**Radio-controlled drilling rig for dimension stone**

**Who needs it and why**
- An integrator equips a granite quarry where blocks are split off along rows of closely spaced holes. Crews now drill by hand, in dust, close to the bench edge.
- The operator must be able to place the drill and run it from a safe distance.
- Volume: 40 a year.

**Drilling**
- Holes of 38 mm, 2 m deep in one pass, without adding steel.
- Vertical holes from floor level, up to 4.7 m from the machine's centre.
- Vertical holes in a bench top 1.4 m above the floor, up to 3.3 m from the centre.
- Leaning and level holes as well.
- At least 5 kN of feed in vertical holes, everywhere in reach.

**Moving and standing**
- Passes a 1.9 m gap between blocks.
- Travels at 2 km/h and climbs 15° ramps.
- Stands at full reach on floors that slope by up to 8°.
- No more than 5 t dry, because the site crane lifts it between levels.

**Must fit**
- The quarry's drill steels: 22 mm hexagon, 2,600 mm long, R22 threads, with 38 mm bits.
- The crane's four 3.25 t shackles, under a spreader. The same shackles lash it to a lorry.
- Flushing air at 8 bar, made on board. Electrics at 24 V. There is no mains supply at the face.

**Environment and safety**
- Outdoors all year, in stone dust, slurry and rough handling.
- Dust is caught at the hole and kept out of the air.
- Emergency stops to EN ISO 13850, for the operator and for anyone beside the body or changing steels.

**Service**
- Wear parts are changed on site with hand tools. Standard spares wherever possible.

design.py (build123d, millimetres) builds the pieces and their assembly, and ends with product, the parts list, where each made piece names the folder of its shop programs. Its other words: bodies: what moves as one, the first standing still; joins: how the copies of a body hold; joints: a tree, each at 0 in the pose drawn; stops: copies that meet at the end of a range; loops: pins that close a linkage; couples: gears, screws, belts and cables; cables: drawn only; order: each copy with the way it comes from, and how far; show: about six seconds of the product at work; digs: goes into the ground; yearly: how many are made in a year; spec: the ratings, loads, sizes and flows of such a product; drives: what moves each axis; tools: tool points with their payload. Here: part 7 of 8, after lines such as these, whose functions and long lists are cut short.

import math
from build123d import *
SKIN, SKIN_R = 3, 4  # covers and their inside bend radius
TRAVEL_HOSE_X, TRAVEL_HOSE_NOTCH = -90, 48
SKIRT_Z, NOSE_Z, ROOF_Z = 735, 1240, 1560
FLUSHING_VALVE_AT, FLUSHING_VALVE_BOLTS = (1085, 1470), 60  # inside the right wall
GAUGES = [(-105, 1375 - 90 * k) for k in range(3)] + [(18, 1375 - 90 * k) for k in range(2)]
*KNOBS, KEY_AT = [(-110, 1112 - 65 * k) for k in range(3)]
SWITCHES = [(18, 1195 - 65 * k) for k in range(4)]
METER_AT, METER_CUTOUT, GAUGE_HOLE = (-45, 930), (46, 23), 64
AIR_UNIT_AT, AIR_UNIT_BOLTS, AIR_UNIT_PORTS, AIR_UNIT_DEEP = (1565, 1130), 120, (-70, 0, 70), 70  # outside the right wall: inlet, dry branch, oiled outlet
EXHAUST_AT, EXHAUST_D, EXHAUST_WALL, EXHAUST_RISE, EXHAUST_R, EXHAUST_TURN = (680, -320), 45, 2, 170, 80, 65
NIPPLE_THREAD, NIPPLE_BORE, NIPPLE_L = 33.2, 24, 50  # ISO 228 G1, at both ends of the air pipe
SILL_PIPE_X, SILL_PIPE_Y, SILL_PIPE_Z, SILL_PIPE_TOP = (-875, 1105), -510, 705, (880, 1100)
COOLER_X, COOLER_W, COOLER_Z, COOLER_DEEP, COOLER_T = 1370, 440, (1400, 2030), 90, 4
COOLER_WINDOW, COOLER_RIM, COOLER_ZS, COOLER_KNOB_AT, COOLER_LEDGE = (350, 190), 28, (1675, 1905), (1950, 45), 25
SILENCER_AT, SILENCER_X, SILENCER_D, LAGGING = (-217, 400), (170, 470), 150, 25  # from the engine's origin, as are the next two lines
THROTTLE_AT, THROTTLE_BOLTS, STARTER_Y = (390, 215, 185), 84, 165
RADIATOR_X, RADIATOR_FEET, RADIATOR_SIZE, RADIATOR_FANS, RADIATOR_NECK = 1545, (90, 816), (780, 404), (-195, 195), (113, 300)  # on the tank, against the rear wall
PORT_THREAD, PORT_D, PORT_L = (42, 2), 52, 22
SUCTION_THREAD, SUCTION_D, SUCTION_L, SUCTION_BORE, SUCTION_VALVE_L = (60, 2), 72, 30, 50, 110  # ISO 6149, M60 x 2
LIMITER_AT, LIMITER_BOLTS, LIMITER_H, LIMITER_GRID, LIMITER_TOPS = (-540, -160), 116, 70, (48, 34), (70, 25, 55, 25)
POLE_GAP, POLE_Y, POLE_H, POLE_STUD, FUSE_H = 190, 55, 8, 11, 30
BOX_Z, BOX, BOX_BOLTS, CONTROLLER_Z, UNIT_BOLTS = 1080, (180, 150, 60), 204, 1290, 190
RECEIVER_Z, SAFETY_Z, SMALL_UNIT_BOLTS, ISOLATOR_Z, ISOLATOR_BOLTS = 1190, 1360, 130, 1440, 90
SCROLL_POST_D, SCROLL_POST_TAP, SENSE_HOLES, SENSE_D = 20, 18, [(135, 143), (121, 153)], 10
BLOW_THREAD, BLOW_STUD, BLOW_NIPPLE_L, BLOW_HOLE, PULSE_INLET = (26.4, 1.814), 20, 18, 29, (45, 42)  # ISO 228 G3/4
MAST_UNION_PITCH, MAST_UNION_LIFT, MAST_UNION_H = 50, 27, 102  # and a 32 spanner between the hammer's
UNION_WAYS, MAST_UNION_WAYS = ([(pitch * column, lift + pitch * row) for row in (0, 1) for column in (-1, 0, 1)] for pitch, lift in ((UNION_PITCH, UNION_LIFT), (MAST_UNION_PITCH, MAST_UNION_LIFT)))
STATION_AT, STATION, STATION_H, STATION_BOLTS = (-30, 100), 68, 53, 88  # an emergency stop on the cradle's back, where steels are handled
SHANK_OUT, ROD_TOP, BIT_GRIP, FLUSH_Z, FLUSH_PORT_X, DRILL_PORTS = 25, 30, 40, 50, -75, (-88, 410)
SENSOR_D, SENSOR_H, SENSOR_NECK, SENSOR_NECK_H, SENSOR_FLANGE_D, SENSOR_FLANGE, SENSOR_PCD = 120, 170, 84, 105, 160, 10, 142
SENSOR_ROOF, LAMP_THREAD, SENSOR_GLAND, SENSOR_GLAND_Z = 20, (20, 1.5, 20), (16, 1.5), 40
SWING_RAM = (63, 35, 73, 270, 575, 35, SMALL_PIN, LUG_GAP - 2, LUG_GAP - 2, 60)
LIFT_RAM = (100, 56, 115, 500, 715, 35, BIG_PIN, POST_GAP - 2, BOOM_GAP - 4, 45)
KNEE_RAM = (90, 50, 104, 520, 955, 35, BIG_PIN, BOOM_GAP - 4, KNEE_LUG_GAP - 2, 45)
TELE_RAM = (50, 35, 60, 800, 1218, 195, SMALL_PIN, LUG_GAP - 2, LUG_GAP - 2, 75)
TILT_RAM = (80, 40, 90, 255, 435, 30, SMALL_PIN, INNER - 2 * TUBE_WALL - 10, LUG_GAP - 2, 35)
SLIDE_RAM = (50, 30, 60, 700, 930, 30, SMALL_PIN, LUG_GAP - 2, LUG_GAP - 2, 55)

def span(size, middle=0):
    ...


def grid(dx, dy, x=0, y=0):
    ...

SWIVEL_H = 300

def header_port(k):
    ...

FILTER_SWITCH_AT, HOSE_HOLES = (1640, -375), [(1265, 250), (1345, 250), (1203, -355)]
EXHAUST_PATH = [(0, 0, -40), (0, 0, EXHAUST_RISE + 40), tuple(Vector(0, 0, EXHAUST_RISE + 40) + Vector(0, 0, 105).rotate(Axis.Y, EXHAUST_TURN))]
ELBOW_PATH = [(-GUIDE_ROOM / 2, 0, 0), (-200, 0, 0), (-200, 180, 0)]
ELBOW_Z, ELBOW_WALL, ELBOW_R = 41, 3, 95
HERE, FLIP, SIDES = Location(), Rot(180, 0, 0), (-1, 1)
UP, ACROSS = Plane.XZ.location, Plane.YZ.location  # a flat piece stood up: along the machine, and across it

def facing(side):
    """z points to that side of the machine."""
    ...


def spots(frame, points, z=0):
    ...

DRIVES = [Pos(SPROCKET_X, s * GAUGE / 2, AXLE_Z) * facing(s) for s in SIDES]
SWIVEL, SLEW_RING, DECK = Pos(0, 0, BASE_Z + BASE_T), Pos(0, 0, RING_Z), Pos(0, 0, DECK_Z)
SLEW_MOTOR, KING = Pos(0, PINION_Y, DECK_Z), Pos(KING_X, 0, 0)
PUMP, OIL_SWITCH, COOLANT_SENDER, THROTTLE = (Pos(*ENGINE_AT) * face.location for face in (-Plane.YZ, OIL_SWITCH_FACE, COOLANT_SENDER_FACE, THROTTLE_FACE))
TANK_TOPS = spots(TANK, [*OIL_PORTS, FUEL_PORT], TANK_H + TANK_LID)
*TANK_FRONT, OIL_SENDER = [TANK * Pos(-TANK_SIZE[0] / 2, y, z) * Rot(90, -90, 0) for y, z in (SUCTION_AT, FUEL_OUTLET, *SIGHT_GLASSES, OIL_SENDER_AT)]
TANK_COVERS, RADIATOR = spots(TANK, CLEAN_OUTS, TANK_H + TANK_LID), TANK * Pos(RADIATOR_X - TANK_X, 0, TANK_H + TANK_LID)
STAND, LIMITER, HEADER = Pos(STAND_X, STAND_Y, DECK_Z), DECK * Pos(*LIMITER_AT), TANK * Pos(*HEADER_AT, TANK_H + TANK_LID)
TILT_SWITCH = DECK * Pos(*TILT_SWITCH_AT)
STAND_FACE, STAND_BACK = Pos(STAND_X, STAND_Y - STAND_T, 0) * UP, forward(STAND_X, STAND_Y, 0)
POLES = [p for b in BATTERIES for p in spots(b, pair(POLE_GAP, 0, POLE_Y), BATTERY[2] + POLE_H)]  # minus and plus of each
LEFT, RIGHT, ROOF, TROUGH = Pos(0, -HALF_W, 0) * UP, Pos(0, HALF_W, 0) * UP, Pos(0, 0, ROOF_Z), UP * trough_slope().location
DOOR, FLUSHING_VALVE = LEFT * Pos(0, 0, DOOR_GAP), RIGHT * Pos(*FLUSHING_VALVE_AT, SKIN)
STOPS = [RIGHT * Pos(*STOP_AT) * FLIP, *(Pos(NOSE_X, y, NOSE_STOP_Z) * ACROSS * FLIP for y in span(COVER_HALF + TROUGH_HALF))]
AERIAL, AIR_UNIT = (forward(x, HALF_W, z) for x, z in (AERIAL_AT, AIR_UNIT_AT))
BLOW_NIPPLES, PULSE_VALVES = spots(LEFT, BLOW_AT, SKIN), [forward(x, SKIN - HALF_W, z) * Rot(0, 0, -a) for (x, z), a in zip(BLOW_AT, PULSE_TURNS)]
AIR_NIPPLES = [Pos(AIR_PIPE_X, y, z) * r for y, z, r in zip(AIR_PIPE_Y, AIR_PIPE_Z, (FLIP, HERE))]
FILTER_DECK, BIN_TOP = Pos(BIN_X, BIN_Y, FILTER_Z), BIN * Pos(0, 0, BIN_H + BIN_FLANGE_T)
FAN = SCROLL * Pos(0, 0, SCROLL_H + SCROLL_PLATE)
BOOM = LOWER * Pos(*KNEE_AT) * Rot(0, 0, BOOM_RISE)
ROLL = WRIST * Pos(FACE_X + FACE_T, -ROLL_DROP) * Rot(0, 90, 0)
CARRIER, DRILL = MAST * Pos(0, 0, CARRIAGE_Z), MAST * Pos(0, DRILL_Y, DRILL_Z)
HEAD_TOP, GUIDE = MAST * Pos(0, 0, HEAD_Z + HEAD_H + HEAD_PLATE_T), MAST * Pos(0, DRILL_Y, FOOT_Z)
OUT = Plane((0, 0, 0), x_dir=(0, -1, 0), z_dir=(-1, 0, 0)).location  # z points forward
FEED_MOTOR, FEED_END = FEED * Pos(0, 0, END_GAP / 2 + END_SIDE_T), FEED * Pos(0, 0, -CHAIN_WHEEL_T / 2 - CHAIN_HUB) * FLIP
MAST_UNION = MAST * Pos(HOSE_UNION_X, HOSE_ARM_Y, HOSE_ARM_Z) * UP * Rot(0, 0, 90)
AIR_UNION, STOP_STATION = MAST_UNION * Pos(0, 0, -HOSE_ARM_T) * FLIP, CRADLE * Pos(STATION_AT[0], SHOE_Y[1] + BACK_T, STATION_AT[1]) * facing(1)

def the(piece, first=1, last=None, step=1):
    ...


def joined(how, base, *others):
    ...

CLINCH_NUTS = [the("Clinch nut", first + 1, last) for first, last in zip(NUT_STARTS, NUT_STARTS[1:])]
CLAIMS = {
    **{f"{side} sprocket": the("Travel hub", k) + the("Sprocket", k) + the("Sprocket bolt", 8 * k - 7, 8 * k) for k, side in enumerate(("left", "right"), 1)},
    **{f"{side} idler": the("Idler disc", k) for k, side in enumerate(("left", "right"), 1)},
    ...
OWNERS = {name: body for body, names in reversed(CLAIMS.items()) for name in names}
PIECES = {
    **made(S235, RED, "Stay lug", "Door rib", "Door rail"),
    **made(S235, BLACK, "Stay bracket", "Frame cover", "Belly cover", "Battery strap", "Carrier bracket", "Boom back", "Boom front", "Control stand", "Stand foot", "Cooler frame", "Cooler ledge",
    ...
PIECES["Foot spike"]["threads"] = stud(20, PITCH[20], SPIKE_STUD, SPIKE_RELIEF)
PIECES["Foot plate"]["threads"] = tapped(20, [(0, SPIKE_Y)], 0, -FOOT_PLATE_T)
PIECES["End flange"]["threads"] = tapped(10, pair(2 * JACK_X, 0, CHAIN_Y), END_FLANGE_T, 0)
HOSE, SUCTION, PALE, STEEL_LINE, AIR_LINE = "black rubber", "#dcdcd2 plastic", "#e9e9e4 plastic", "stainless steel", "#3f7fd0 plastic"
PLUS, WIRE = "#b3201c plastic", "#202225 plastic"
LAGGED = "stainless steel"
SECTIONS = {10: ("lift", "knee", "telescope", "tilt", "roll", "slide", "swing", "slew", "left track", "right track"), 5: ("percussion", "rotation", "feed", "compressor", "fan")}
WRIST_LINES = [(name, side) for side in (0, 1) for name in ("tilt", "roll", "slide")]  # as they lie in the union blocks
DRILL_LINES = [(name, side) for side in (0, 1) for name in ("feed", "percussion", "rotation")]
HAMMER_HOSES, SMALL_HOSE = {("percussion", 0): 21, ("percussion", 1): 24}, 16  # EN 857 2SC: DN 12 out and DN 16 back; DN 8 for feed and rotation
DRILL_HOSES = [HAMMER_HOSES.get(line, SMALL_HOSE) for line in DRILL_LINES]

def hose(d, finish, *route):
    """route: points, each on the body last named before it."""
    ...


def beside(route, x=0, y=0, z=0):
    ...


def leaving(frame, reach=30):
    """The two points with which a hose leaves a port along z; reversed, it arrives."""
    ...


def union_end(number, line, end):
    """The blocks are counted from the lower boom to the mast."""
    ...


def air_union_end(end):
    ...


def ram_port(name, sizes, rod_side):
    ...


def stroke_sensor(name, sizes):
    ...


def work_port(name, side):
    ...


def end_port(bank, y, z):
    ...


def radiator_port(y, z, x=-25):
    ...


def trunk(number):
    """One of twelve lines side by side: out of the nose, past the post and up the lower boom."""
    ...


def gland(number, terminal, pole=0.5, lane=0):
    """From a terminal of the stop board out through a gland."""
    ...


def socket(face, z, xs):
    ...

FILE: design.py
def behind_panel(at, deep):
    return leaving(LEFT * Pos(*at, SKIN - deep) * FLIP)


def stop_terminals(number):
    return leaving(STOPS[number - 1] * Pos(0, 0, -45) * FLIP)


def over_knee(angle):
    return KNEE_AXIS * Rot(0, -angle, 0) * Pos(ARCH_R, ARCH_Y, 0)


CONTROLLER, RECEIVER = socket(STAND_FACE, CONTROLLER_Z, (-28, -14, 0, 14, 28)), socket(STAND_BACK, RECEIVER_Z, (-22, 0, 22))
SAFETY_RELAY = socket(STAND_BACK, SAFETY_Z, (-28, -14, 0, 14, 28))
ISOLATOR = [leaving(STAND_FACE * Pos(x, ISOLATOR_Z + 52, 22) * Rot(-90, 0, 0), 12) for x in span(36)]
FAN_FITTINGS = [[FAN * Pos(*p) for p in ends] for ends in (((-33, 0, 135), (-57, 12, 137), (-118, 56, 157)), ((33, 0, 148), (48, 32, 172), (-70, 106, 182)))]
FLUSHING_PORTS = [leaving(FLUSHING_VALVE * Pos(s * (FLUSHING_VALVE_BOLTS / 2 + 15), 0, 25) * Rot(0, 90 * s, 0)) for s in SIDES]
COIL, LIMITER_IN, TRANSDUCER, LIMITER_OUT = (leaving(LIMITER * Pos(*at, LIMITER_H + h), 40) for at, h in zip(grid(*LIMITER_GRID), LIMITER_TOPS))
TRAP_IN, DRY_OUT, OILED_OUT = (leaving(AIR_UNIT * Pos(x, 50, AIR_UNIT_DEEP / 2) * Rot(-90, 0, 0), 50) for x in AIR_UNIT_PORTS)
UNDER_ARM, OVER_ARM = (MAST_UNION * Pos(x, y, MAST_UNION_LIFT + MAST_UNION_PITCH / 2) for x, y in ((-240, 0), (220, MAST_UNION_PITCH / 2)))
KNEE_AXIS, ARCH_R, ARCH_Y, ARCH_ENDS = Pos(BOOM.position), 160, 20, [(-725, -125, 2450), (-1340, -118, 2755)]
LEFT_HARNESS = [(560, -378, 815), (880, -378, 815), (1050, -412, 1170), (1200, -400, 1470)]  # on the sill and up the tank, far from the exhaust
RIGHT_FORK, NOSE_FORK, CRADLE_FORK = (500, 300, 1310), (-640, 165, 1045), (-3670, 340, 2995)  # where the other harnesses branch
# The drill bundle's way on the far side: over the knee, in a loop under the telescope, and in a bight behind the roll drive
KNEE_WAY = ["post", (-850, 147, 1200), "lower boom", (-840, 147, 1700), (-850, 142, 2200), (-880, 142, 2570), (-970, 142, 2715), "outer boom", (-1130, 142, 2745), (-1400, 122, 2745), (-2150, 117, 2860), (-2330, 112, 2760)]
TELESCOPE_LOOP = ["outer boom", (-2355, 70, 2530), "inner boom", (-2495, 40, 2390), (-2635, 60, 2530), (-2640, 107, 2830), (-2790, 117, 3000), (-3010, 117, 3040)]
ROLL_BIGHT = ["wrist", (-3170, 190, 3050), (-3230, 440, 3050), (-3390, 620, 3050), "cradle", (-3560, 520, 3050), (-3670, 340, 3030), "mast", (-3810, 250, 2985), (-3940, 130, 3030)]
# 1790 long; the carriage needs 1680 at the foot of its stroke and 1650 at the head
DRILL_LOOP = ["mast", (-4030, -90, 3900), (-4065, -120, 4180), "carriage", (-3985, -170, 4500), (-3820, -215, 4625), (-3680, -255, 4480)]
# Every working line is listed. Drain, pilot, load-sensing and fuel spill lines, hose ends and clips are left out
CABLES = [
    hose(58, SUCTION, "mast", GUIDE * Pos(*ELBOW_PATH[-1][:2], ELBOW_Z), (-3915, 60, 1851), (-3860, 230, 1875), (-3705, 260, 2000), (-3625, 200, 2300),
         "cradle", (-3620, 215, 2620), (-3635, 400, 2880), (-3590, 680, 2960), (-3400, 790, 2970), "wrist", (-3200, 660, 3010), (-3150, 400, 3130), (-3140, 200, 3240), (-3115, 20, 3330),
         "inner boom", (-3085, -165, 3230), (-3050, -205, 3000), (-2830, -205, 2715), (-2745, -195, 2490), (-2665, -190, 2230), (-2500, -190, 2075),
         "outer boom", (-2385, -190, 2280), (-2395, -190, 2540), (-2275, -190, 2740), (-2070, -180, 2775), (-1725, -170, 2690),
         (-1375, -175, 2590), "lower boom", (-1135, -220, 2440), (-1078, -215, 2220), (-1185, -190, 1905), "post", (-1440, -190, 1570), (-1470, -220, 1310), (-1310, -260, 1160),
         "upper", (-1040, -260, 1170), (-860, -260, 1290), (-860, -390, 1470), (-875, -510, 1310), (-875, -510, 1000), (SILL_PIPE_X[0], SILL_PIPE_Y, SILL_PIPE_TOP[0])),
    # Its cuffs and bands
    hose(76, HOSE, "inner boom", (-2768, -198, 2570), (-2730, -194, 2440)), hose(76, HOSE, "outer boom", (-2397, -190, 2470), (-2393, -190, 2560)),
    hose(72, HOSE, "lower boom", (-1078, -215, 2235), (-1093, -209, 2130)),
    hose(64, HOSE, "inner boom", (-3037, -208, 2972), (-3029, -208, 2957)), hose(66, STEEL_LINE, "upper", (-1130, -260, 1154), (-1075, -260, 1162)),
    # Drill bundle in a spiral wrap: two lines each for feed, percussion and rotation. At 43 L/min the hammer's two lose 6 bar of the 40 to spare
    *[hose(d, HOSE, "upper", *work_port(*line), (-650, 228, 990)) for d, line in zip(DRILL_HOSES, DRILL_LINES)],
    hose(58, HOSE, "upper", (-650, 228, 990), (-705, 200, 995), (-790, 172, 1025), *KNEE_WAY, *TELESCOPE_LOOP, *ROLL_BIGHT, (-3950, -50, 3170), UNDER_ARM),
    *[hose(d, HOSE, "mast", UNDER_ARM, *union_end(5, k, -1)[::-1]) for k, d in enumerate(DRILL_HOSES)],
    *[hose(d, HOSE, "mast", *union_end(5, k, 1), OVER_ARM) for k, (d, (name, _)) in enumerate(zip(DRILL_HOSES, DRILL_LINES)) if name != "feed"],
    hose(52, HOSE, "mast", OVER_ARM, *DRILL_LOOP, *leaving(DRILL * Pos(0, *DRILL_PORTS), 200)[::-1]),
    *[hose(SMALL_HOSE, HOSE, "mast", *union_end(5, DRILL_LINES.index(("feed", side)), 1), (-3890 - lane, -30, 3900), (-3890 - lane, -30, 4400), (-4010 - lane, -25, 4590),
           *leaving(FEED_MOTOR * Pos(0, -120, 240 + lane) * Rot(90, 0, 0))[::-1]) for side, lane in enumerate((-24, 24))],
    # The feed limiter lies between the line that feeds the drill down and the return
    hose(14, HOSE, "upper", *work_port("feed", 0), (-530, 180, 1010), (-520, 0, 1050), (-530, -125, 990), *LIMITER_IN[::-1]),
    hose(14, HOSE, "upper", *LIMITER_OUT, (-470, -135, 860), (-370, -160, 850), (-255, -215, 790), (-235, -270, 735), *end_port(10, 30, 35)[::-1]),
    # Six lines from the valves to the wrist, for tilt, roll and mast slide. With one of the telescope's they arch over the knee in a spiral wrap.
    # The arch is 940 long between ends that lie 350 from the knee's axis: they come at most 690 apart, and round the folded knee it needs 880.
    # Pressure can shorten it to 902
    *[hose(14, HOSE, "upper", *work_port(*line), *trunk(k), (-905 + 0.5 * y, -102 - z, 1960), (-990 + 0.8 * y, -102 - z, 2170 - 0.6 * y), *union_end(1, k, 1)[::-1])
      for k, (line, (y, z)) in enumerate(zip(WRIST_LINES, UNION_WAYS))],
    *[hose(14, HOSE, "lower boom", *union_end(1, k, -1), (-705 + 0.6 * y, -102 - z, 2350 - 0.6 * y), ARCH_ENDS[0]) for k, (y, z) in enumerate(UNION_WAYS)],
    hose(44, HOSE, "lower boom", ARCH_ENDS[0], (-733, -55, 2583), over_knee(10), "outer boom", over_knee(70), over_knee(110), (-1190, -70, 2840), ARCH_ENDS[1]),
    *[hose(56, HOSE, "lower boom" if a < 45 else "outer boom", over_knee(a - 3), over_knee(a + 3)) for a in range(10, 115, 11)],  # the turns of its wrap
    *[hose(14, HOSE, "outer boom", ARCH_ENDS[1], *union_end(2, k, -1)[::-1]) for k in range(len(UNION_WAYS))],
    *[hose(14, HOSE, "outer boom", *union_end(2, k, 1), *union_end(3, k, -1)[::-1]) for k in range(len(UNION_WAYS))],
    *[hose(14, HOSE, body, *union_end(number, k, end), at) for body, number, end, at in (("outer boom", 3, 1, (-2390, -135, 2850)), ("inner boom", 4, -1, (-2735, -112, 2950))) for k in range(len(UNION_WAYS))],
    hose(42, HOSE, "outer boom", (-2390, -135, 2850), (-2425, -128, 2775), (-2470, -120, 2560), "inner boom", (-2620, -115, 2360), (-2770, -115, 2490), (-2715, -115, 2720), (-2710, -112, 2880), (-2735, -112, 2950)),
    *[hose(12, HOSE, "inner boom", *union_end(4, WRIST_LINES.index(("roll", side)), 1), (-3060, -100 - k, 3160), (-3060, -20, 3275 + k), "wrist", (-3200, 120, 3300), (-3170, 240, 3330), (-3100, 340, 3380),
           (-3190, 385, 3430 - k), (-3260, 385, 3350 - 2 * k), *leaving(ROLL * Pos(-385, 150 - k, 22) * FLIP)[::-1]) for side, k in enumerate((0, 14))],
    *[hose(12, HOSE, "inner boom", *union_end(4, WRIST_LINES.index(("tilt", side)), 1), BOOM * Pos(2110, -20, -150 + 40 * side), BOOM * Pos(2060, -130, -100), BOOM * Pos(u, -150, z), "tilt barrel",
           *ram_port("Tilt", TILT_RAM, side)[::-1]) for side, (u, z) in enumerate(((1800, -10), (2000, -30)))],
    *[hose(12, HOSE, "inner boom", *union_end(4, WRIST_LINES.index(("slide", side)), 1), (-3090, -120, 2990), "wrist", (-3190, -60, 2900 - k), (-3240, 200, 2930 - k), (-3280, 480, 2990 - k), (-3410, 580, 2990 - k),
           "cradle", (-3530, 450, 2950 - k), (-3620, 290 + k, 2850), "slide barrel", *via, *ram_port("Slide", SLIDE_RAM, side)[::-1]) for side, (k, via) in enumerate(((0, []), (14, [(-3690, 260, 2260)])))],
    # Cylinders of the boom
    hose(14, HOSE, "upper", *work_port("lift", 0), (-730, -235, 910), (-870, -150, 930), "post", (-1080, -120, 1130), (-1200, -70, 1230), "lift barrel", *ram_port("Lift", LIFT_RAM, False)[::-1]),
    hose(22, HOSE, "upper", *work_port("lift", 1), *trunk(6), (-925, -112, 1820), (-960, -75, 2030), (-1040, -70, 2190), (-1140, -80, 2255), (-1270, -90, 2200), (-1290, -90, 2070), (-1200, -80, 1950), "lift barrel",
         *ram_port("Lift", LIFT_RAM, True)[::-1]),
    hose(12, HOSE, "upper", *work_port("knee", 0), *trunk(7), (-940, -135, 1820), (-990, -102, 2030), (-1090, -105, 2200), (-1170, -110, 2200), (-1215, -50, 2215), "knee barrel", *ram_port("Knee", KNEE_RAM, False)[::-1]),
    hose(12, HOSE, "upper", *work_port("knee", 1), *trunk(8), (-950, -152, 1820), (-1010, -112, 2050), (-1095, -112, 2240), "knee barrel", (-1190, -112, 2225), (-1310, -112, 2170), (-1520, -40, 2320),
         *ram_port("Knee", KNEE_RAM, True)[::-1]),
    hose(12, HOSE, "upper", *work_port("telescope", 0), *trunk(9), (-955, -125, 1850), (-1060, -128, 2130), (-1130, -152, 2470), "outer boom", (-1330, -165, 2700), (-1440, -150, 2850), (-1445, -60, 2955), "telescope barrel",
         *ram_port("Telescope", TELE_RAM, False)[::-1]),
    hose(12, HOSE, "upper", *work_port("telescope", 1), *trunk(10), (-850, -195, 1780), (-760, -150, 2020), (-668, -145, 2260), (-680, -140, 2390), ARCH_ENDS[0]),
    hose(12, HOSE, "outer boom", ARCH_ENDS[1], BOOM * Pos(400, 60, -95), BOOM * Pos(445, 86, -66), BOOM * Pos(470, 88, -62)),
    hose(18, STEEL_LINE, "outer boom", *[BOOM * Pos(u, 88, -62) for u in (470, 900)]),
    hose(12, HOSE, "outer boom", BOOM * Pos(900, 88, -62), BOOM * Pos(1000, 95, -62), BOOM * Pos(1330, 200, -45), "telescope barrel", *ram_port("Telescope", TELE_RAM, True)[::-1]),
    *[hose(12, HOSE, "upper", *work_port("swing", k), (-440, -150, 1040), (-400, 150, 1030), (-280 - 200 * k, 255, 920), "swing barrel", *ram_port("Swing", SWING_RAM, k)[::-1]) for k in (0, 1)],
    # The pumps draw 146 L/min at most: 1.2 m/s in the moulded suction hose, 3 m/s in the return through the radiator's oil core and the filter
    hose(64, HOSE, "upper", *leaving(TANK_FRONT[0] * Pos(0, 0, SUCTION_L + SUCTION_VALVE_L), 100), (560, -334, 745), (450, -325, 726), (420, -255, 716), (420, -153, 716), (392, -85, 716), (350, -25, 735), (340, 0, 795), (340, 0, 845)),
    hose(25, HOSE, "upper", (260, -20, 1015), (260, -20, 1045), (130, -55, 1115), (-130, -170, 1085), (-190, -290, 880), *end_port(10, 0, 70)[::-1]),
    hose(25, HOSE, "upper", (260, 20, 1015), (260, 20, 1045), (120, 60, 1110), (-150, 210, 1000), (-300, 345, 780), *end_port(5, 32, 45)[::-1]),
    hose(38, HOSE, "upper", *end_port(10, 30, 110), (-190, -225, 830), (-150, -90, 900), (-190, 130, 960), (-270, 330, 880), *end_port(5, 32, 105)[::-1]),
    hose(44, HOSE, "upper", *end_port(5, -25, 110), (-310, 260, 900), (-200, 170, 1130), (50, 130, 1340), (400, 200, 1420), (750, 270, 1440), (1050, 240, 1460), (1290, 30, 1495), *radiator_port(-25, 368)[::-1]),
    hose(44, HOSE, "upper", *radiator_port(-25, 42), *leaving(TANK_TOPS[1] * Pos(45, 0, PORT_L + 20) * ACROSS, 60)[::-1]),
    # The gear pump drives the radiator's fans in series, then the dust fan, whose oil returns through the cooler on the roof
    hose(19, HOSE, "upper", (150, 15, 983), (150, 15, 1010), (190, 10, 1150), (450, 150, 1340), (750, 250, 1375), (1100, 230, 1350), *radiator_port(RADIATOR_FANS[1] + 15, 205, -135)[::-1]),
    hose(19, HOSE, "upper", *radiator_port(RADIATOR_FANS[1] - 15, 205, -135), RADIATOR * Pos(-280, 0, 205), *radiator_port(RADIATOR_FANS[0] + 15, 205, -135)[::-1]),
    hose(19, HOSE, "upper", *radiator_port(RADIATOR_FANS[0] - 15, 205, -135), (1180, -60, 1380), (1050, 240, 1400), (750, 300, 1385), (420, 200, 1370), (50, 110, 1270), (-170, 200, 1000), (-310, 295, 770), *end_port(5, -28, 45)[::-1]),
    hose(14, HOSE, "upper", *work_port("fan", 0), (-300, 130, 1080), (50, 60, 1310), (400, 170, 1480), (750, 250, 1510), (1000, 250, 1522), (1140, 120, 1528), (1175, -120, 1490), (1185, -290, 1470), (1192, -355, 1530),
         (1190, -362, 1590), (1205, -440, 1700), (1250, -545, 1785), FAN_FITTINGS[0][-1]),
    hose(14, HOSE, "upper", FAN_FITTINGS[1][-1], (1295, -490, 1800), (1240, -400, 1680), (1212, -355, 1580), (1212, -345, 1520), (1230, -220, 1440), (1240, 120, 1420), (1265, 250, 1520), (1265, 255, 1590), (1265, 380, 1690), (1265, 454, 1700)),
    *[hose(18, "brass", "upper", a, b) for fitting in FAN_FITTINGS for a, b in zip(fitting, fitting[1:])],
    hose(19, HOSE, "upper", (1345, 454, 1650), (1345, 400, 1650), (1345, 260, 1610), (1345, 250, 1530), (1300, 170, 1400), (1230, 110, 1260), *leaving(TANK_TOPS[1] * Rot(0, 0, 45) * Pos(45, 0, PORT_L + 20) * ACROSS, 20)[::-1]),
    # Motors for slew, travel and compressor; gauges and knobs
    *[hose(14, HOSE, "upper", *work_port("slew", k), (-300, -260, 1050), (-100, -192 + y, 1090), (0, -192 + y, 1050), (0, -192 + y, 1015)) for k, y in enumerate((-20, 20))],
    *[hose(19, HOSE, "upper", *work_port(name, k), (-240, -180, 980), (x - 50, y, 930), (x, y, 810), SWIVEL * Pos(x, y, SWIVEL_H + 150))
      for name, y in (("left track", -22), ("right track", 22)) for k, x in enumerate((-14, 14))],
    *[hose(19, HOSE, "undercarriage", (-30 + k, (40 + k / 2) * s, 420), (-45 + k, 75 * s, 420), *[(TRAVEL_HOSE_X + k, y * s, z) for y, z in ((150, 380), (170, 300), (175, 240))], (-150, (185 + k) * s, 165), (-290, (195 + k) * s, 155),
           (-600, (230 + k) * s, 200), (-790 + k, (255 + k) * s, 240), *leaving(DRIVES[s > 0] * Pos(2 * k, 0, -265) * FLIP, 30)[::-1]) for s in SIDES for k in (-11, 11)],
    *[hose(19, HOSE, "upper", *work_port("compressor", k), (-300, 290 + y, 1080), (-20, 262 + y, 1160), (60, 262 + y, 1120), (60, 262 + y, 1080)) for k, y in enumerate((-20, 20))],

    *[hose(8, HOSE, "upper", *work_port(name, 0), (-420, 100, 1080 + 9 * k), (x - 80, -220, 1170 + 9 * k), (x - 10, -320, z - 30), *behind_panel((x, z), 48)[::-1])
      for k, (name, (x, z)) in enumerate(zip(SECTIONS[5], GAUGES))],
    *[hose(8, HOSE, "upper", *work_port(name, 0), (-420, 100, 1070 - 9 * k), (-190, -220, 1140 - 9 * k), (x - 10, -330, z + 20), *behind_panel((x, z), 45)[::-1])
      for k, (name, (x, z)) in enumerate(zip(("percussion", "feed"), KNOBS))],
    # Compressed air: compressor, air pipe, aftercooler, water trap and oiler; then through the flushing valve, along the booms and through the air union to the drill's flushing head
    hose(32, HOSE, "upper", (220, 262, 1290), (220, 262, 1320), (290, 300, 1335), (400, 355, 1275), (560, 372, 1235), (850, 372, 1230), (1010, 300, 1230), (1052, 150, 1230), (1052, -100, 1228), (1062, -240, 1228),
         (1105, -310, 1262), *leaving(AIR_NIPPLES[0] * Pos(0, 0, NIPPLE_L), 30)[::-1]),
    hose(36, PALE, "upper", *leaving(AIR_NIPPLES[1] * Pos(0, 0, NIPPLE_L), 20), (1125, 560, 1965), (1180, 578, 1975), (1200, 545, 1970), (1200, 519, 1965)),
    hose(32, PALE, "upper", (1535, 519, 1900), (1535, 550, 1910), (1530, 575, 1960), (1510, 580, 2050), (1445, 580, 2110), (1385, 600, 2060), (1400, 640, 1900), (1420, 640, 1680), (1520, 600, 1470), (1615, 520, 1330), *TRAP_IN[::-1]),
    hose(32, PALE, "upper", *OILED_OUT, (1470, 535, 1340), (1400, 560, 1445), (COOLER_X, 490, 1476), (COOLER_X - 3, 425, 1476), (1310, 355, 1474), (1230, 385, 1472), *FLUSHING_PORTS[1][::-1]),
    hose(26, HOSE, "upper", *FLUSHING_PORTS[0], (800, 400, 1460), (300, 390, 1380), (20, 375, 1260), (-200, 220, 1180), (-470, -30, 1085), (-600, -170, 1020), *trunk(11), (-950, -165, 1850), (-1065, -152, 2130), (-1180, -125, 2380),
         "outer boom", (-1330, -110, 2470), (-1610, -105, 2570), (-1890, -225, 2750), (-2050, -190, 2860), (-2230, -185, 2850), (-2330, -110, 2790), (-2385, 50, 2700),
         *beside(TELESCOPE_LOOP, y=43), *beside(ROLL_BIGHT, z=43), (-3950, 30, 3230), *air_union_end(-1)[::-1]),
    hose(26, HOSE, "mast", *air_union_end(1), *beside(DRILL_LOOP[:-2], y=40), (-3900, -160, 4560), (-3830, -177, 4460), (-3850, -177, 4200), (-3880, -177, 3830),
         *leaving(DRILL * Pos(FLUSH_PORT_X, 0, FLUSH_Z) * OUT, 20)[::-1]),
    # Dry air without oil charges the header tank. A pulse of 0.1 s lets 17 L of it through one valve and its blow tube into two filters; the filter switch feels both their sides
    hose(12, HOSE, "upper", *DRY_OUT, (1530, 490, 1310), (1420, 500, 1380), (COOLER_X + 5, 495, 1435), (COOLER_X, 465, 1453), (COOLER_X, 420, 1453), (1375, 385, 1425), (1385, 300, 1400), (1380, 100, 1400), (1320, -150, 1440), (1235, -305, 1425),
         *leaving(HEADER * header_port(0), 40)[::-1]),
    *[hose(28, HOSE, "upper", *leaving(HEADER * header_port(k)), *leaving(valve * Pos(0, -PULSE_INLET[0], PULSE_INLET[1]) * Rot(90, 0, 0))[::-1]) for k, valve in enumerate(PULSE_VALVES, 1)],
    *[hose(SENSE_D, AIR_LINE, "upper", *leaving(ROOF * Pos(*FILTER_SWITCH_AT, 95) * Pos(0, k), 20), (1600, -395 + k, 1710 - k), (1555, -440, 1690 - k), *spots(BIN_TOP, [at], 85), *spots(BIN_TOP, [at], 30), *spots(end, [at], -30))
      for k, at, end in zip((-10, 10), SENSE_HOLES, (FILTER_DECK, BIN_TOP))],
    # Engine fuel, coolant and exhaust
    hose(10, HOSE, "upper", *leaving(TANK_FRONT[1] * Pos(0, 0, PORT_L + 50), 40), (905, 310, 830), (875, 280, 1020), (875, 250, 1092), (875, THROTTLE_AT[1], 1100)),
    hose(32, HOSE, "upper", (970, 60, 1275), (1030, 70, 1290), (1180, 260, 1400), (1320, 350, 1420), *radiator_port(362, 368)[::-1]),
    hose(32, HOSE, "upper", *radiator_port(25, 42), (1280, 130, 1178), (1150, 225, 1178), (1040, 235, 1160), (997, 170, 1100), (997, 130, 1095)),
    # The exhaust's riser lies in 25 mm of lagging, like the silencer, and no hose or cable comes within 100 mm of either
    *[hose(d, finish, "upper", (680, -288, 1401), (680, -310, 1432), (*EXHAUST_AT, 1480), (*EXHAUST_AT, ROOF_Z + EXHAUST_PATH[0][2])) for d, finish in ((40, "blackened steel"), (40 + 2 * LAGGING, LAGGED))],
    # Electrics. One rail: 24 V from two 60 Ah starter batteries in series and the engine's 35 A alternator, with a lockable isolator in the minus lead.
    # The starter draws 300 A of their 680 through 35 mm2. A 30 A fuse on the plus pole guards the lead to the stop board, which has three branches:
    # - Key, 5 A fuse, 3 A: at "run" the key switch feeds controller, receiver, safety relay, sensors and the throttle actuator, at "start" the starter's relay too.
    # - Valves, 10 A fuse, 7.6 A at 28 V: the controller's outputs and the engine's run solenoid (1 A), through two force-guided relays in series.
    #   The safety relay holds each by a channel of its own, watches their feedback contacts, and is reset by the panel's lowest switch.
    #   Its two inputs run in series through the stop buttons on the right wall, on both corners of the nose and on the cradle, and through the receiver,
    #   which opens for the stop button on the operator's transmitter. If one opens, the pump unloads, the engine stops,
    #   and spring brakes and counterbalance valves hold every axis. A coaxial cable joins the receiver to the aerial outside the housing.
    #   The tilt switch on the deck lies in the same loop. The receiver zeroes it at each hole and mutes it for travel and slewing, by cores of the same cables.
    # - Fans, 15 A fuse, 7.8 A at 28 V: both cooler fans, through a 16 A relay.
    # The controller's 36 outputs of 2 A drive 28 valve coils (13 reversing sections and 2 plain ones, 0.8 A each, six at a time), the feed limiter (0.8 A),
    # the flushing valve, two pulse valves (0.5 A each), the fan relay's coil and the throttle actuator (1.5 A), which sets 900 to 2600 rpm.
    # It reads the other three switches, the feed's pressure, the filter switch, the engine's speed at the alternator, its oil switch, and the coolant and tank senders.
    # It flashes the signal lamp and idles at 105 C of coolant or 80 C of oil, and shuts the fuel off at 110 or 90 C, at low oil level, or under 0.8 bar of engine oil.
    # The boom cable carries 24 V and CAN to the encoders of slew, roll and feed, the six stroke sensors, the inclinometer and the signal lamp, and both stop channels to the cradle and back.
    hose(12, PLUS, "upper", POLES[3] * Pos(11, 0, 8), (565, 255, 895), (530, 265, 945), (520, 245, 985), (520, 212, 990)),
    hose(8, PLUS, "upper", (790, -190, 1090), (740, -190, 1090), (520, -185, 1100), (452, -110, 1150), (452, 100, 1150), (490, 170, 1125), (535, STARTER_Y, 1075), (535, STARTER_Y, 1037)),
    hose(12, WIRE, "upper", *leaving(POLES[1] * Pos(0, 0, 9), 25), (400, -250, 990), (403, -140, 1105), (403, 0, 1135), (410, 160, 1090), (490, 290, 1020), (720, 290, 970), *leaving(POLES[2] * Pos(0, 0, 9), 25)[::-1]),
    hose(12, WIRE, "upper", *leaving(POLES[0] * Pos(0, 0, 9), 25), (150, -280, 1000), (130, -270, 1200), (150, -220, 1460), (200, -185, 1538), *ISOLATOR[0][::-1]),
    hose(12, WIRE, "upper", *ISOLATOR[1], (315, -195, 1538), (365, -250, 1460), (400, -285, 1200), (470, -250, 940), (540, -185, 880), (540, -145, 880)),
    hose(4.5, PLUS, "upper", *leaving(POLES[3] * Pos(0, 0, FUSE_H), 20), (570, 245, 1050), (450, 160, 1100), (422, 0, 1130), (420, -150, 1080), (395, -222, 965), (345, -215, 938), *gland(8, "Battery", 0, -2.5)[::-1]),
    hose(4.5, WIRE, "upper", *ISOLATOR[1], (305, -205, 1515), (360, -230, 1400), (372, -228, 1030), (355, -200, 955), *gland(8, "Battery", 1, 2.5)[::-1]),
    hose(6, WIRE, "upper", *gland(5, "Key"), (250, -215, 935), (100, -300, 950), (-70, -340, 975), *behind_panel(KEY_AT, 45)[::-1]),
    hose(4.5, WIRE, "upper", *behind_panel(KEY_AT, 45), (-90, -310, 1060), (90, -80, 1140), (420, 60, 1180), (500, 175, 1160), (620, STARTER_Y, 1090), (620, STARTER_Y, 1037)),
    hose(6, WIRE, "upper", *gland(1, "Outputs"), (165, -195, 950), (130, -220, 1050), (170, -195, 1170), *CONTROLLER[0][::-1]),
    hose(6, WIRE, "upper", *gland(2, "Run solenoid"), (250, -228, 945), (385, -235, 990), (432, -160, 1100), (436, 0, 1140), (450, 150, 1170), (560, 190, 1170), (680, 185, 1140), (720, 185, 1140)),
    *[hose(4.5, WIRE, "upper", *gland(3, name, lane=lane), (190, -200 + lane, 930), (125, -222 + lane, 945), (108 + lane, -160, 990), (135, -110 + lane, 1120), (170, -100, 1250 + lane), *port[::-1])
      for name, lane, port in (("Channel 2", -2.5, SAFETY_RELAY[4]), ("Channel 1", 2.5, SAFETY_RELAY[3]))],
    hose(6, WIRE, "upper", *gland(4, "Logic"), (215, -222, 940), (160, -245, 975), (150, -245, 1080), (180, -228, 1172), *CONTROLLER[1][::-1]),
    hose(4.5, WIRE, "upper", *gland(6, "Fan command"), (325, -210, 940), (385, -230, 1040), (350, -205, 1168), *CONTROLLER[4][::-1]),
    hose(6, WIRE, "upper", *CONTROLLER[1], (200, -200, 1180), (128, -222, 1155), (108, -160, 1110), (170, -120, 1075), *RECEIVER[1][::-1]),
    hose(6, WIRE, "upper", *RECEIVER[0], (320, -120, 1085), (365, -105, 1170), (330, -105, 1255), *SAFETY_RELAY[0][::-1]),
    hose(5, WIRE, "upper", *RECEIVER[2], (200, -95, 1095), (135, -70, 1250), (90, 40, 1460), (55, 300, 1490), *leaving(AERIAL * Pos(0, 0, -16) * FLIP)[::-1]),
    hose(8, WIRE, "upper", *SAFETY_RELAY[2], (240, -70, 1255), (100, 60, 1400), (40, 280, 1400), *stop_terminals(1)[::-1]),
    hose(8, WIRE, "upper", *stop_terminals(1), (-50, 365, 1290), (-110, 380, 1150), (-180, 365, 880), *leaving(TILT_SWITCH * Pos(0, 0, 52), 20)[::-1]),
    hose(8, WIRE, "upper", *stop_terminals(1), (-40, 290, 1310), (-200, 150, 1240), (-430, -170, 1135), (-580, -310, 1090), (-650, -341, 1135), *stop_terminals(2)[::-1]),
    hose(8, WIRE, "upper", *stop_terminals(2), (-650, -315, 1100), (-610, -230, 1068), (-585, 0, 1095), (-610, 230, 1075), (-650, 315, 1100), *stop_terminals(3)[::-1]),
    hose(8, WIRE, "upper", *stop_terminals(3), (-660, 330, 1085), (-610, 260, 1050), (-595, 195, 1045), NOSE_FORK),
    hose(4.5, WIRE, "upper", *SAFETY_RELAY[1], (200, -95, 1262), (115, -160, 1230), (60, -320, 1040), *behind_panel(SWITCHES[-1], 30)[::-1]),
    *[hose(6, WIRE, "upper", *CONTROLLER[2], (220, -260, 1175), (70, -340, z), *behind_panel((x, z), 30)[::-1]) for x, z in SWITCHES[:-1]],
    hose(6, WIRE, "upper", *CONTROLLER[2], (200, -270, 1170), (20, -330, 960), *behind_panel(METER_AT, 35)[::-1]),
    *[hose(10, WIRE, "upper", *CONTROLLER[2], (200, -230, 1175), (60, -200, 1170), (-80, y, 1190), (x - 20, y, 990), (x - 60, y, 930), (x - 60, y, 895)) for x, y in ((-265, -260), (-420, 358))],
    *[hose(6, WIRE, "upper", *CONTROLLER[2], (200, -245, 1178), (60, -230, 1185), (-90, -200, 1170), (-290, -130, 1060), (-390, -170, 930), (-460, -180, 890), *plug[::-1]) for plug in (COIL, TRANSDUCER)],
    hose(10, WIRE, "upper", *CONTROLLER[3], (310, -240, 1175), (390, -320, 1080), (470, -372, 850), LEFT_HARNESS[0]),
    *[hose(10, WIRE, "upper", a, *via, b) for a, b, via in zip(LEFT_HARNESS, LEFT_HARNESS[1:], ([], [(1020, -388, 850), (1045, -402, 1000)], [(1110, -422, 1350)]))],
    hose(5, WIRE, "upper", LEFT_HARNESS[0], (595, -300, 930), *leaving(OIL_SWITCH * Pos(0, 0, 45))[::-1]),
    hose(5, WIRE, "upper", LEFT_HARNESS[1], (915, -335, 900), *leaving(OIL_SENDER * Pos(0, 0, PORT_L + 50))[::-1]),
    hose(5, WIRE, "upper", LEFT_HARNESS[2], (1040, -350, 1260), (1045, -220, 1290), (1052, -40, 1282), *leaving(COOLANT_SENDER * Pos(0, 0, 40), 20)[::-1]),
    *[hose(5, WIRE, "upper", LEFT_HARNESS[3], (1260, -330, 1490), valve * Pos(30, 0, 160), *leaving(valve * Pos(0, 0, 115), 20)[::-1]) for valve in PULSE_VALVES],
    hose(6, WIRE, "upper", LEFT_HARNESS[3], (1203, -371, 1545), (1225, -371, 1590), (1320, -372, 1578), (1560, -375, 1590), ROOF * Pos(*FILTER_SWITCH_AT, 30) * Pos(-24, 0)),
    hose(8, WIRE, "upper", *CONTROLLER[3], (310, -212, 1182), (380, -222, 1200), (400, -120, 1280), (430, 170, 1300), RIGHT_FORK),
    hose(6, WIRE, "upper", RIGHT_FORK, (620, 350, 1320), (950, 390, 1340), *leaving(FLUSHING_VALVE * Pos(0, -75, 25) * Rot(90, 0, 0), 20)[::-1]),
    hose(6, WIRE, "upper", RIGHT_FORK, (660, 310, 1240), (765, 325, 1140), *leaving(THROTTLE * Pos(0, 0, 67), 15)[::-1]),
    hose(8, WIRE, "upper", *gland(7, "Fans"), (350, -225, 950), (392, -215, 1090), (410, -80, 1310), (500, 320, 1335), (1000, 360, 1350), (1310, 395, 1440), (COOLER_X - 14, 430, 1456), (COOLER_X - 14, 480, 1456), (COOLER_X - 35, 540, 1470), (COOLER_X - 20, 590, 1520)),
    *[hose(6, WIRE, "upper", (COOLER_X - 20, 590, 1520), (COOLER_X - 15, 620, z - 60), (COOLER_X, 610, z - 8), (COOLER_X, 589, z)) for z in COOLER_ZS],
    hose(8, WIRE, "upper", *CONTROLLER[1], (150, -220, 1172), (80, -195, 1170), (-100, -60, 1160), (-250, 100, 1120), NOSE_FORK),
    hose(10, WIRE, "upper", NOSE_FORK, (-790, 130, 1055), *beside(KNEE_WAY, y=-35), *beside(TELESCOPE_LOOP, y=-35), *beside(ROLL_BIGHT[:-4], z=-35), CRADLE_FORK),
    hose(8, WIRE, "cradle", CRADLE_FORK, "mast", (-3765, 225, 3000), (-3855, 150, 3120), (-3880, 110, 3400), (-3830, 60, 4600), (-3800, 95, 4850), (-3690, 130, 4950), (-3600, 60, 4967), *[HEAD_TOP * Pos(x, 0, SENSOR_GLAND_Z) for x in (100, 70, 18)]),
    hose(5, WIRE, "upper", *CONTROLLER[1], (150, -215, 1165), (-60, -250, 1130), (-120, -280, 1050), (-50, -335, 950), *leaving(SLEW_MOTOR * Pos(0, -90, 255) * facing(-1), 15)[::-1]),
    hose(5, WIRE, "upper", *CONTROLLER[1], (150, -220, 1182), (80, -195, 1180), (-100, -52, 1170), (-235, 110, 1120), (-230, 265, 950), (-228, 268, 830), *stroke_sensor("Swing", SWING_RAM)),
    hose(5, WIRE, "post", (-850, 112, 1200), (-1050, 115, 1215), (-1190, 70, 1235), *stroke_sensor("Lift", LIFT_RAM)),
    hose(5, WIRE, "lower boom", (-850, 107, 2200), (-1080, 115, 2220), (-1160, 45, 2260), *stroke_sensor("Knee", KNEE_RAM)),
    hose(5, WIRE, "outer boom", (-1400, 87, 2745), (-1390, 85, 2880), (-1380, 35, 2945), *stroke_sensor("Telescope", TELE_RAM)),
    hose(5, WIRE, "inner boom", (-2640, 72, 2830), (-2700, 40, 2850), *stroke_sensor("Tilt", TILT_RAM)),
    hose(5, WIRE, "wrist", (-3230, 440, 3015), (-3290, 490, 3200), (-3390, 495, 3285), *leaving(ROLL * Pos(-440, 165, 70) * OUT, 15)[::-1]),
    hose(5, WIRE, "cradle", CRADLE_FORK, (-3680, 260, 2890), *stroke_sensor("Slide", SLIDE_RAM)),
    hose(8, WIRE, "cradle", CRADLE_FORK, (-3730, 225, 3000), (-3790, 165, 3110), (-3842, 135, 3190), *leaving(STOP_STATION * Pos(-STATION / 2 - 20, 0, 20) * Rot(0, -90, 0), 20)[::-1]),
    hose(6, WIRE, "mast", HEAD_TOP * Pos(18, 0, SENSOR_GLAND_Z + 6), HEAD_TOP * Pos(34, 0, SENSOR_GLAND_Z + 10), HEAD_TOP * Pos(32, 0, 80), HEAD_TOP * Pos(0, 0, 140), HEAD_TOP * Pos(0, 0, SENSOR_H + SENSOR_NECK_H - 14)),
    hose(6, WIRE, "mast", (-3830, 60, 4600), (-3850, 60, 4700), (-3950, 50, 4820), (-3980, 22, 4831))]

product = {
    "name": "Tracked quarry drilling rig",
    "yearly": 40,
    "pieces": PIECES,
    "bodies": {body: [name for name in names if OWNERS[name] == body] for body, names in reversed(CLAIMS.items())},
    "joins": [
        *[j for k in (1, 2) for j in joined("weld", f"Frame top-{k}", the("Frame side", k), the("Frame outer side", k), the("Frame bulkhead", 2 * k - 1, 2 * k), the("Carrier bracket", k))
          + joined("weld", f"Frame side-{k}", the("Motor plate", k), the("Cross beam", 1, 2), the("Frame bulkhead", 2 * k - 1, 2 * k))
          + joined("weld", f"Frame side-{k}", the("Idler rail", 2 * k + 1, 2 * k + 2)) + joined("weld", f"Cross beam-{k}", the("Lashing lug", 2 * k - 1, 2 * k))
          + joined("weld", f"Blow tube-{k}", the("Blow nipple", k), the("Blow tube cap", k))
          + joined("weld", f"Frame outer side-{k}", the("Frame bulkhead", 2 * k - 1, 2 * k), the("Idler rail", 6 * k - 5, 6 * k - 4)) + joined("weld", f"Motor shell-{2 * k}", the("Motor shell", 2 * k - 1))
          + joined("weld", f"Motor plate-{k}", the("Motor shell", 2 * k - 1, 2 * k), the("Cross beam")) + joined("weld", f"Motor cheek-{k}", the("Motor shell", 2 * k - 1, 2 * k), the("Cross beam"))
          + joined("weld", f"Crosshead-{k}", the("Yoke leg", 2 * k - 1, 2 * k)) + joined("weld", f"Nose plate-{k}", the("Nose web", 1, 2), the("King hub"), the("Nose front"), the("Nose bulkhead"))
          + joined("weld", ("Tank wall-1", "Tank front-1")[k - 1], the("Tank floor"), the("Oil lid"), the("Fuel lid"), the("Tank divider", 1, 2))
          + joined("weld", f"Door rib-{k}", the("Door"), the("Door rail"))
          + joined("weld", f"Tank divider-{k}", the("Tank floor"), the(("Oil lid", "Fuel lid")[k - 1])) + joined("weld", f"Nose web-{k}", the("Web tie"), the("Nose front"), the("Nose bulkhead"), the("Nose back"))
          + joined("weld", f"Nose cover-{k}", the("Roof"), the(("Left wall", "Right wall")[k - 1]), the("Trough cheek", k)) + joined("snap", f"Trough cheek-{k}", the("Cheek plug", k))
          + joined("weld", f"Post side-{k}", the("Post ear", 1, 2), the("Post front"), the("Pivot hub")) + joined("weld", f"Boom side-{k}", the("Boom back"), the("Boom front"))
          + joined("weld", f"Root cheek-{k}", the("Outer tube"), the("Pivot hub", 2)) + joined("weld", f"Head cheek-{k}", the("Inner tube"), the("Head cover"), the("Head floor"))
          + joined("weld", f"Tilt ear-{k}", the("Tilt face"), the("Tilt hub")) + joined("weld", f"Cradle rib-{k}", the("Cradle side"), the("Cradle back"))
          + joined("weld", f"Head side-{k}", the("End flange"), the("Head plate")) + joined("weld", f"Foot side-{k}", the("End flange", 2), the("Foot plate"))],
        *[j for k, hub in enumerate(("King hub-1", "Pivot hub-1", "Pivot hub-2", "Tilt hub-1"), 1) for j in joined("press", hub, the("Pivot bush", 2 * k - 1, 2 * k))],
        *joined("weld", "Base plate-1", the("Cross beam", 1, 2), the("Drum")), ["Ring seat-1", "Drum-1", "weld"], ["Boom front-1", "Boom back-1", "weld"],
        *joined("weld", "Deck-1", the("Ring pad"), the("Sill", 1, 2), the("Rear sill"), the("Keel", 1, 2), the("Nose web", 1, 2), the("Upright"), the("Sill bracket", 1, 2),
                the("Nose bulkhead"), the("Nose back"), the("Crane lug", 1, 4)),
        ["Control stand-1", "Stand foot-1", "weld"], ["Cooler ledge-1", "Cooler frame-1", "weld"],
        *joined("weld", "Nose web-1", the("Swing lug", 1, 2)), ["Upright cap-1", "Upright-1", "weld"], ["Stay bracket-1", "Sill-1", "weld"], ["Deck plug-1", "Deck-1", "press"],
        *joined("weld", "Tank front-1", the("Tank wall"), the("Tank baffle"), the("Suction socket"), the("Tank socket", 4, 6), the("Tank socket", 9)), *joined("weld", "Tank floor-1", the("Tank baffle"), the("Tank socket", 7, 8)),
        *joined("weld", "Oil lid-1", the("Tank socket", 1, 2)), ["Tank socket-3", "Fuel lid-1", "weld"],
        *[j for sheet, nuts in zip(("Roof-1", "Left wall-1", "Right wall-1", "Trough floor-1", "Bin shell-1"), CLINCH_NUTS) for j in joined("press", sheet, nuts)],
        *joined("weld", "Roof-1", the("Left wall"), the("Right wall"), the("Lifting nut", 1, 4)), *joined("weld", "Trough floor-1", the("Trough cheek", 1, 2), the("Roof")),
        *joined("weld", "Left wall-1", the("Hinge wall leaf", 1, 2)), *joined("weld", "Door-1", the("Hinge door leaf", 1, 2), the("Door mesh"), the("Stay lug")), ["Stay lug-1", "Door rib-2", "weld"],
        ["Hour meter-1", "Gauge panel-1", "snap"], *joined("snap", "Left wall-1", the("Door buffer", 1, 2)), *joined("weld", "Air pipe-1", the("Pipe nipple", 1, 2)),
        ["Hatch handle-1", "Trough hatch-1", "weld"], *joined("weld", "Side hatch-1", the("Hatch handle", 2, 3)), *joined("weld", "Inlet chute-1", the("Bin back"), the("Inlet wall")),
        *joined("weld", "Cowl half-1", the("Cowl half", 2), the("Cowl end"), the("Cowl grille")), *joined("weld", "Cowl half-2", the("Cowl end"), the("Cowl grille")),
        *joined("weld", "Outlet hood end-1", the("Outlet hood half", 1, 2)), ["Outlet hood half-1", "Outlet hood half-2", "weld"], ["Exhaust pipe-1", "Exhaust collar-1", "weld"],
        *joined("weld", "Bin shell-1", the("Bin back"), the("Bin floor"), the("Bin side"), the("Filter plate"), the("Bin flange")), *joined("weld", "Inlet wall-1", the("Bin back"), the("Inlet top")),
        *joined("weld", "Bin side-1", the("Bin back"), the("Inlet wall"), the("Inlet top"), the("Filter plate"), the("Bin flange")),
        *joined("weld", "Bin back-1", the("Bin floor"), the("Inlet top"), the("Filter plate"), the("Bin flange")), *[[f"Hopper side-{k}", f"Hopper side-{k % 4 + 1}", "weld"] for k in range(1, 5)],
        *joined("weld", "Bin floor-1", the("Hopper side", 1, 4), the("Inlet wall"), the("Bin side")), *joined("weld", "Hopper mouth-1", the("Hopper side", 1, 4), the("Spout")),
        ["Dust sleeve-1", "Spout-1", "press"], ["Hood skirt-1", "Hood cup-1", "press"],  # rubber cuffs, stretched over their pipes
        ["Sleeve band-1", "Dust sleeve-1", "clamp"], *joined("weld", "Scroll floor-1", the("Scroll wall"), the("Scroll lip", 1, 2), the("Scroll post", 1, 4)),
        *joined("weld", "Fan guard-1", the("Scroll lip", 1, 2)), *joined("weld", "Scroll wall-1", the("Scroll lip", 1, 2)),
        *joined("weld", "Post side-2", the("Swing arm", 1, 2)), *joined("weld", "Outer tube-1", the("Mouth collar"), the("Knee lug", 1, 2), the("Telescope base lug", 1, 2)),
        *joined("weld", "Inner tube-1", the("Telescope rod lug", 1, 2)), *joined("weld", "Cradle back-1", the("Cradle side"), the("Slide lug", 1, 2)),
        *joined("weld", "Foot plate-1", the("Slide lug", 3, 4), the("Hood cup")), ["Suction elbow-1", "Guide housing-1", "weld"], *joined("clamp", "Feed beam-1", the("Slide bar", 1, 4)),
        ["Skirt band-1", "Hood skirt-1", "clamp"], ["Chain comb-1", "Carriage-1", "weld"],
        *joined("clamp", "Sill pipe-1", the("Clamp half", 1, 4)), *joined("clamp", "Air pipe-1", the("Clamp half", 5, 6))],
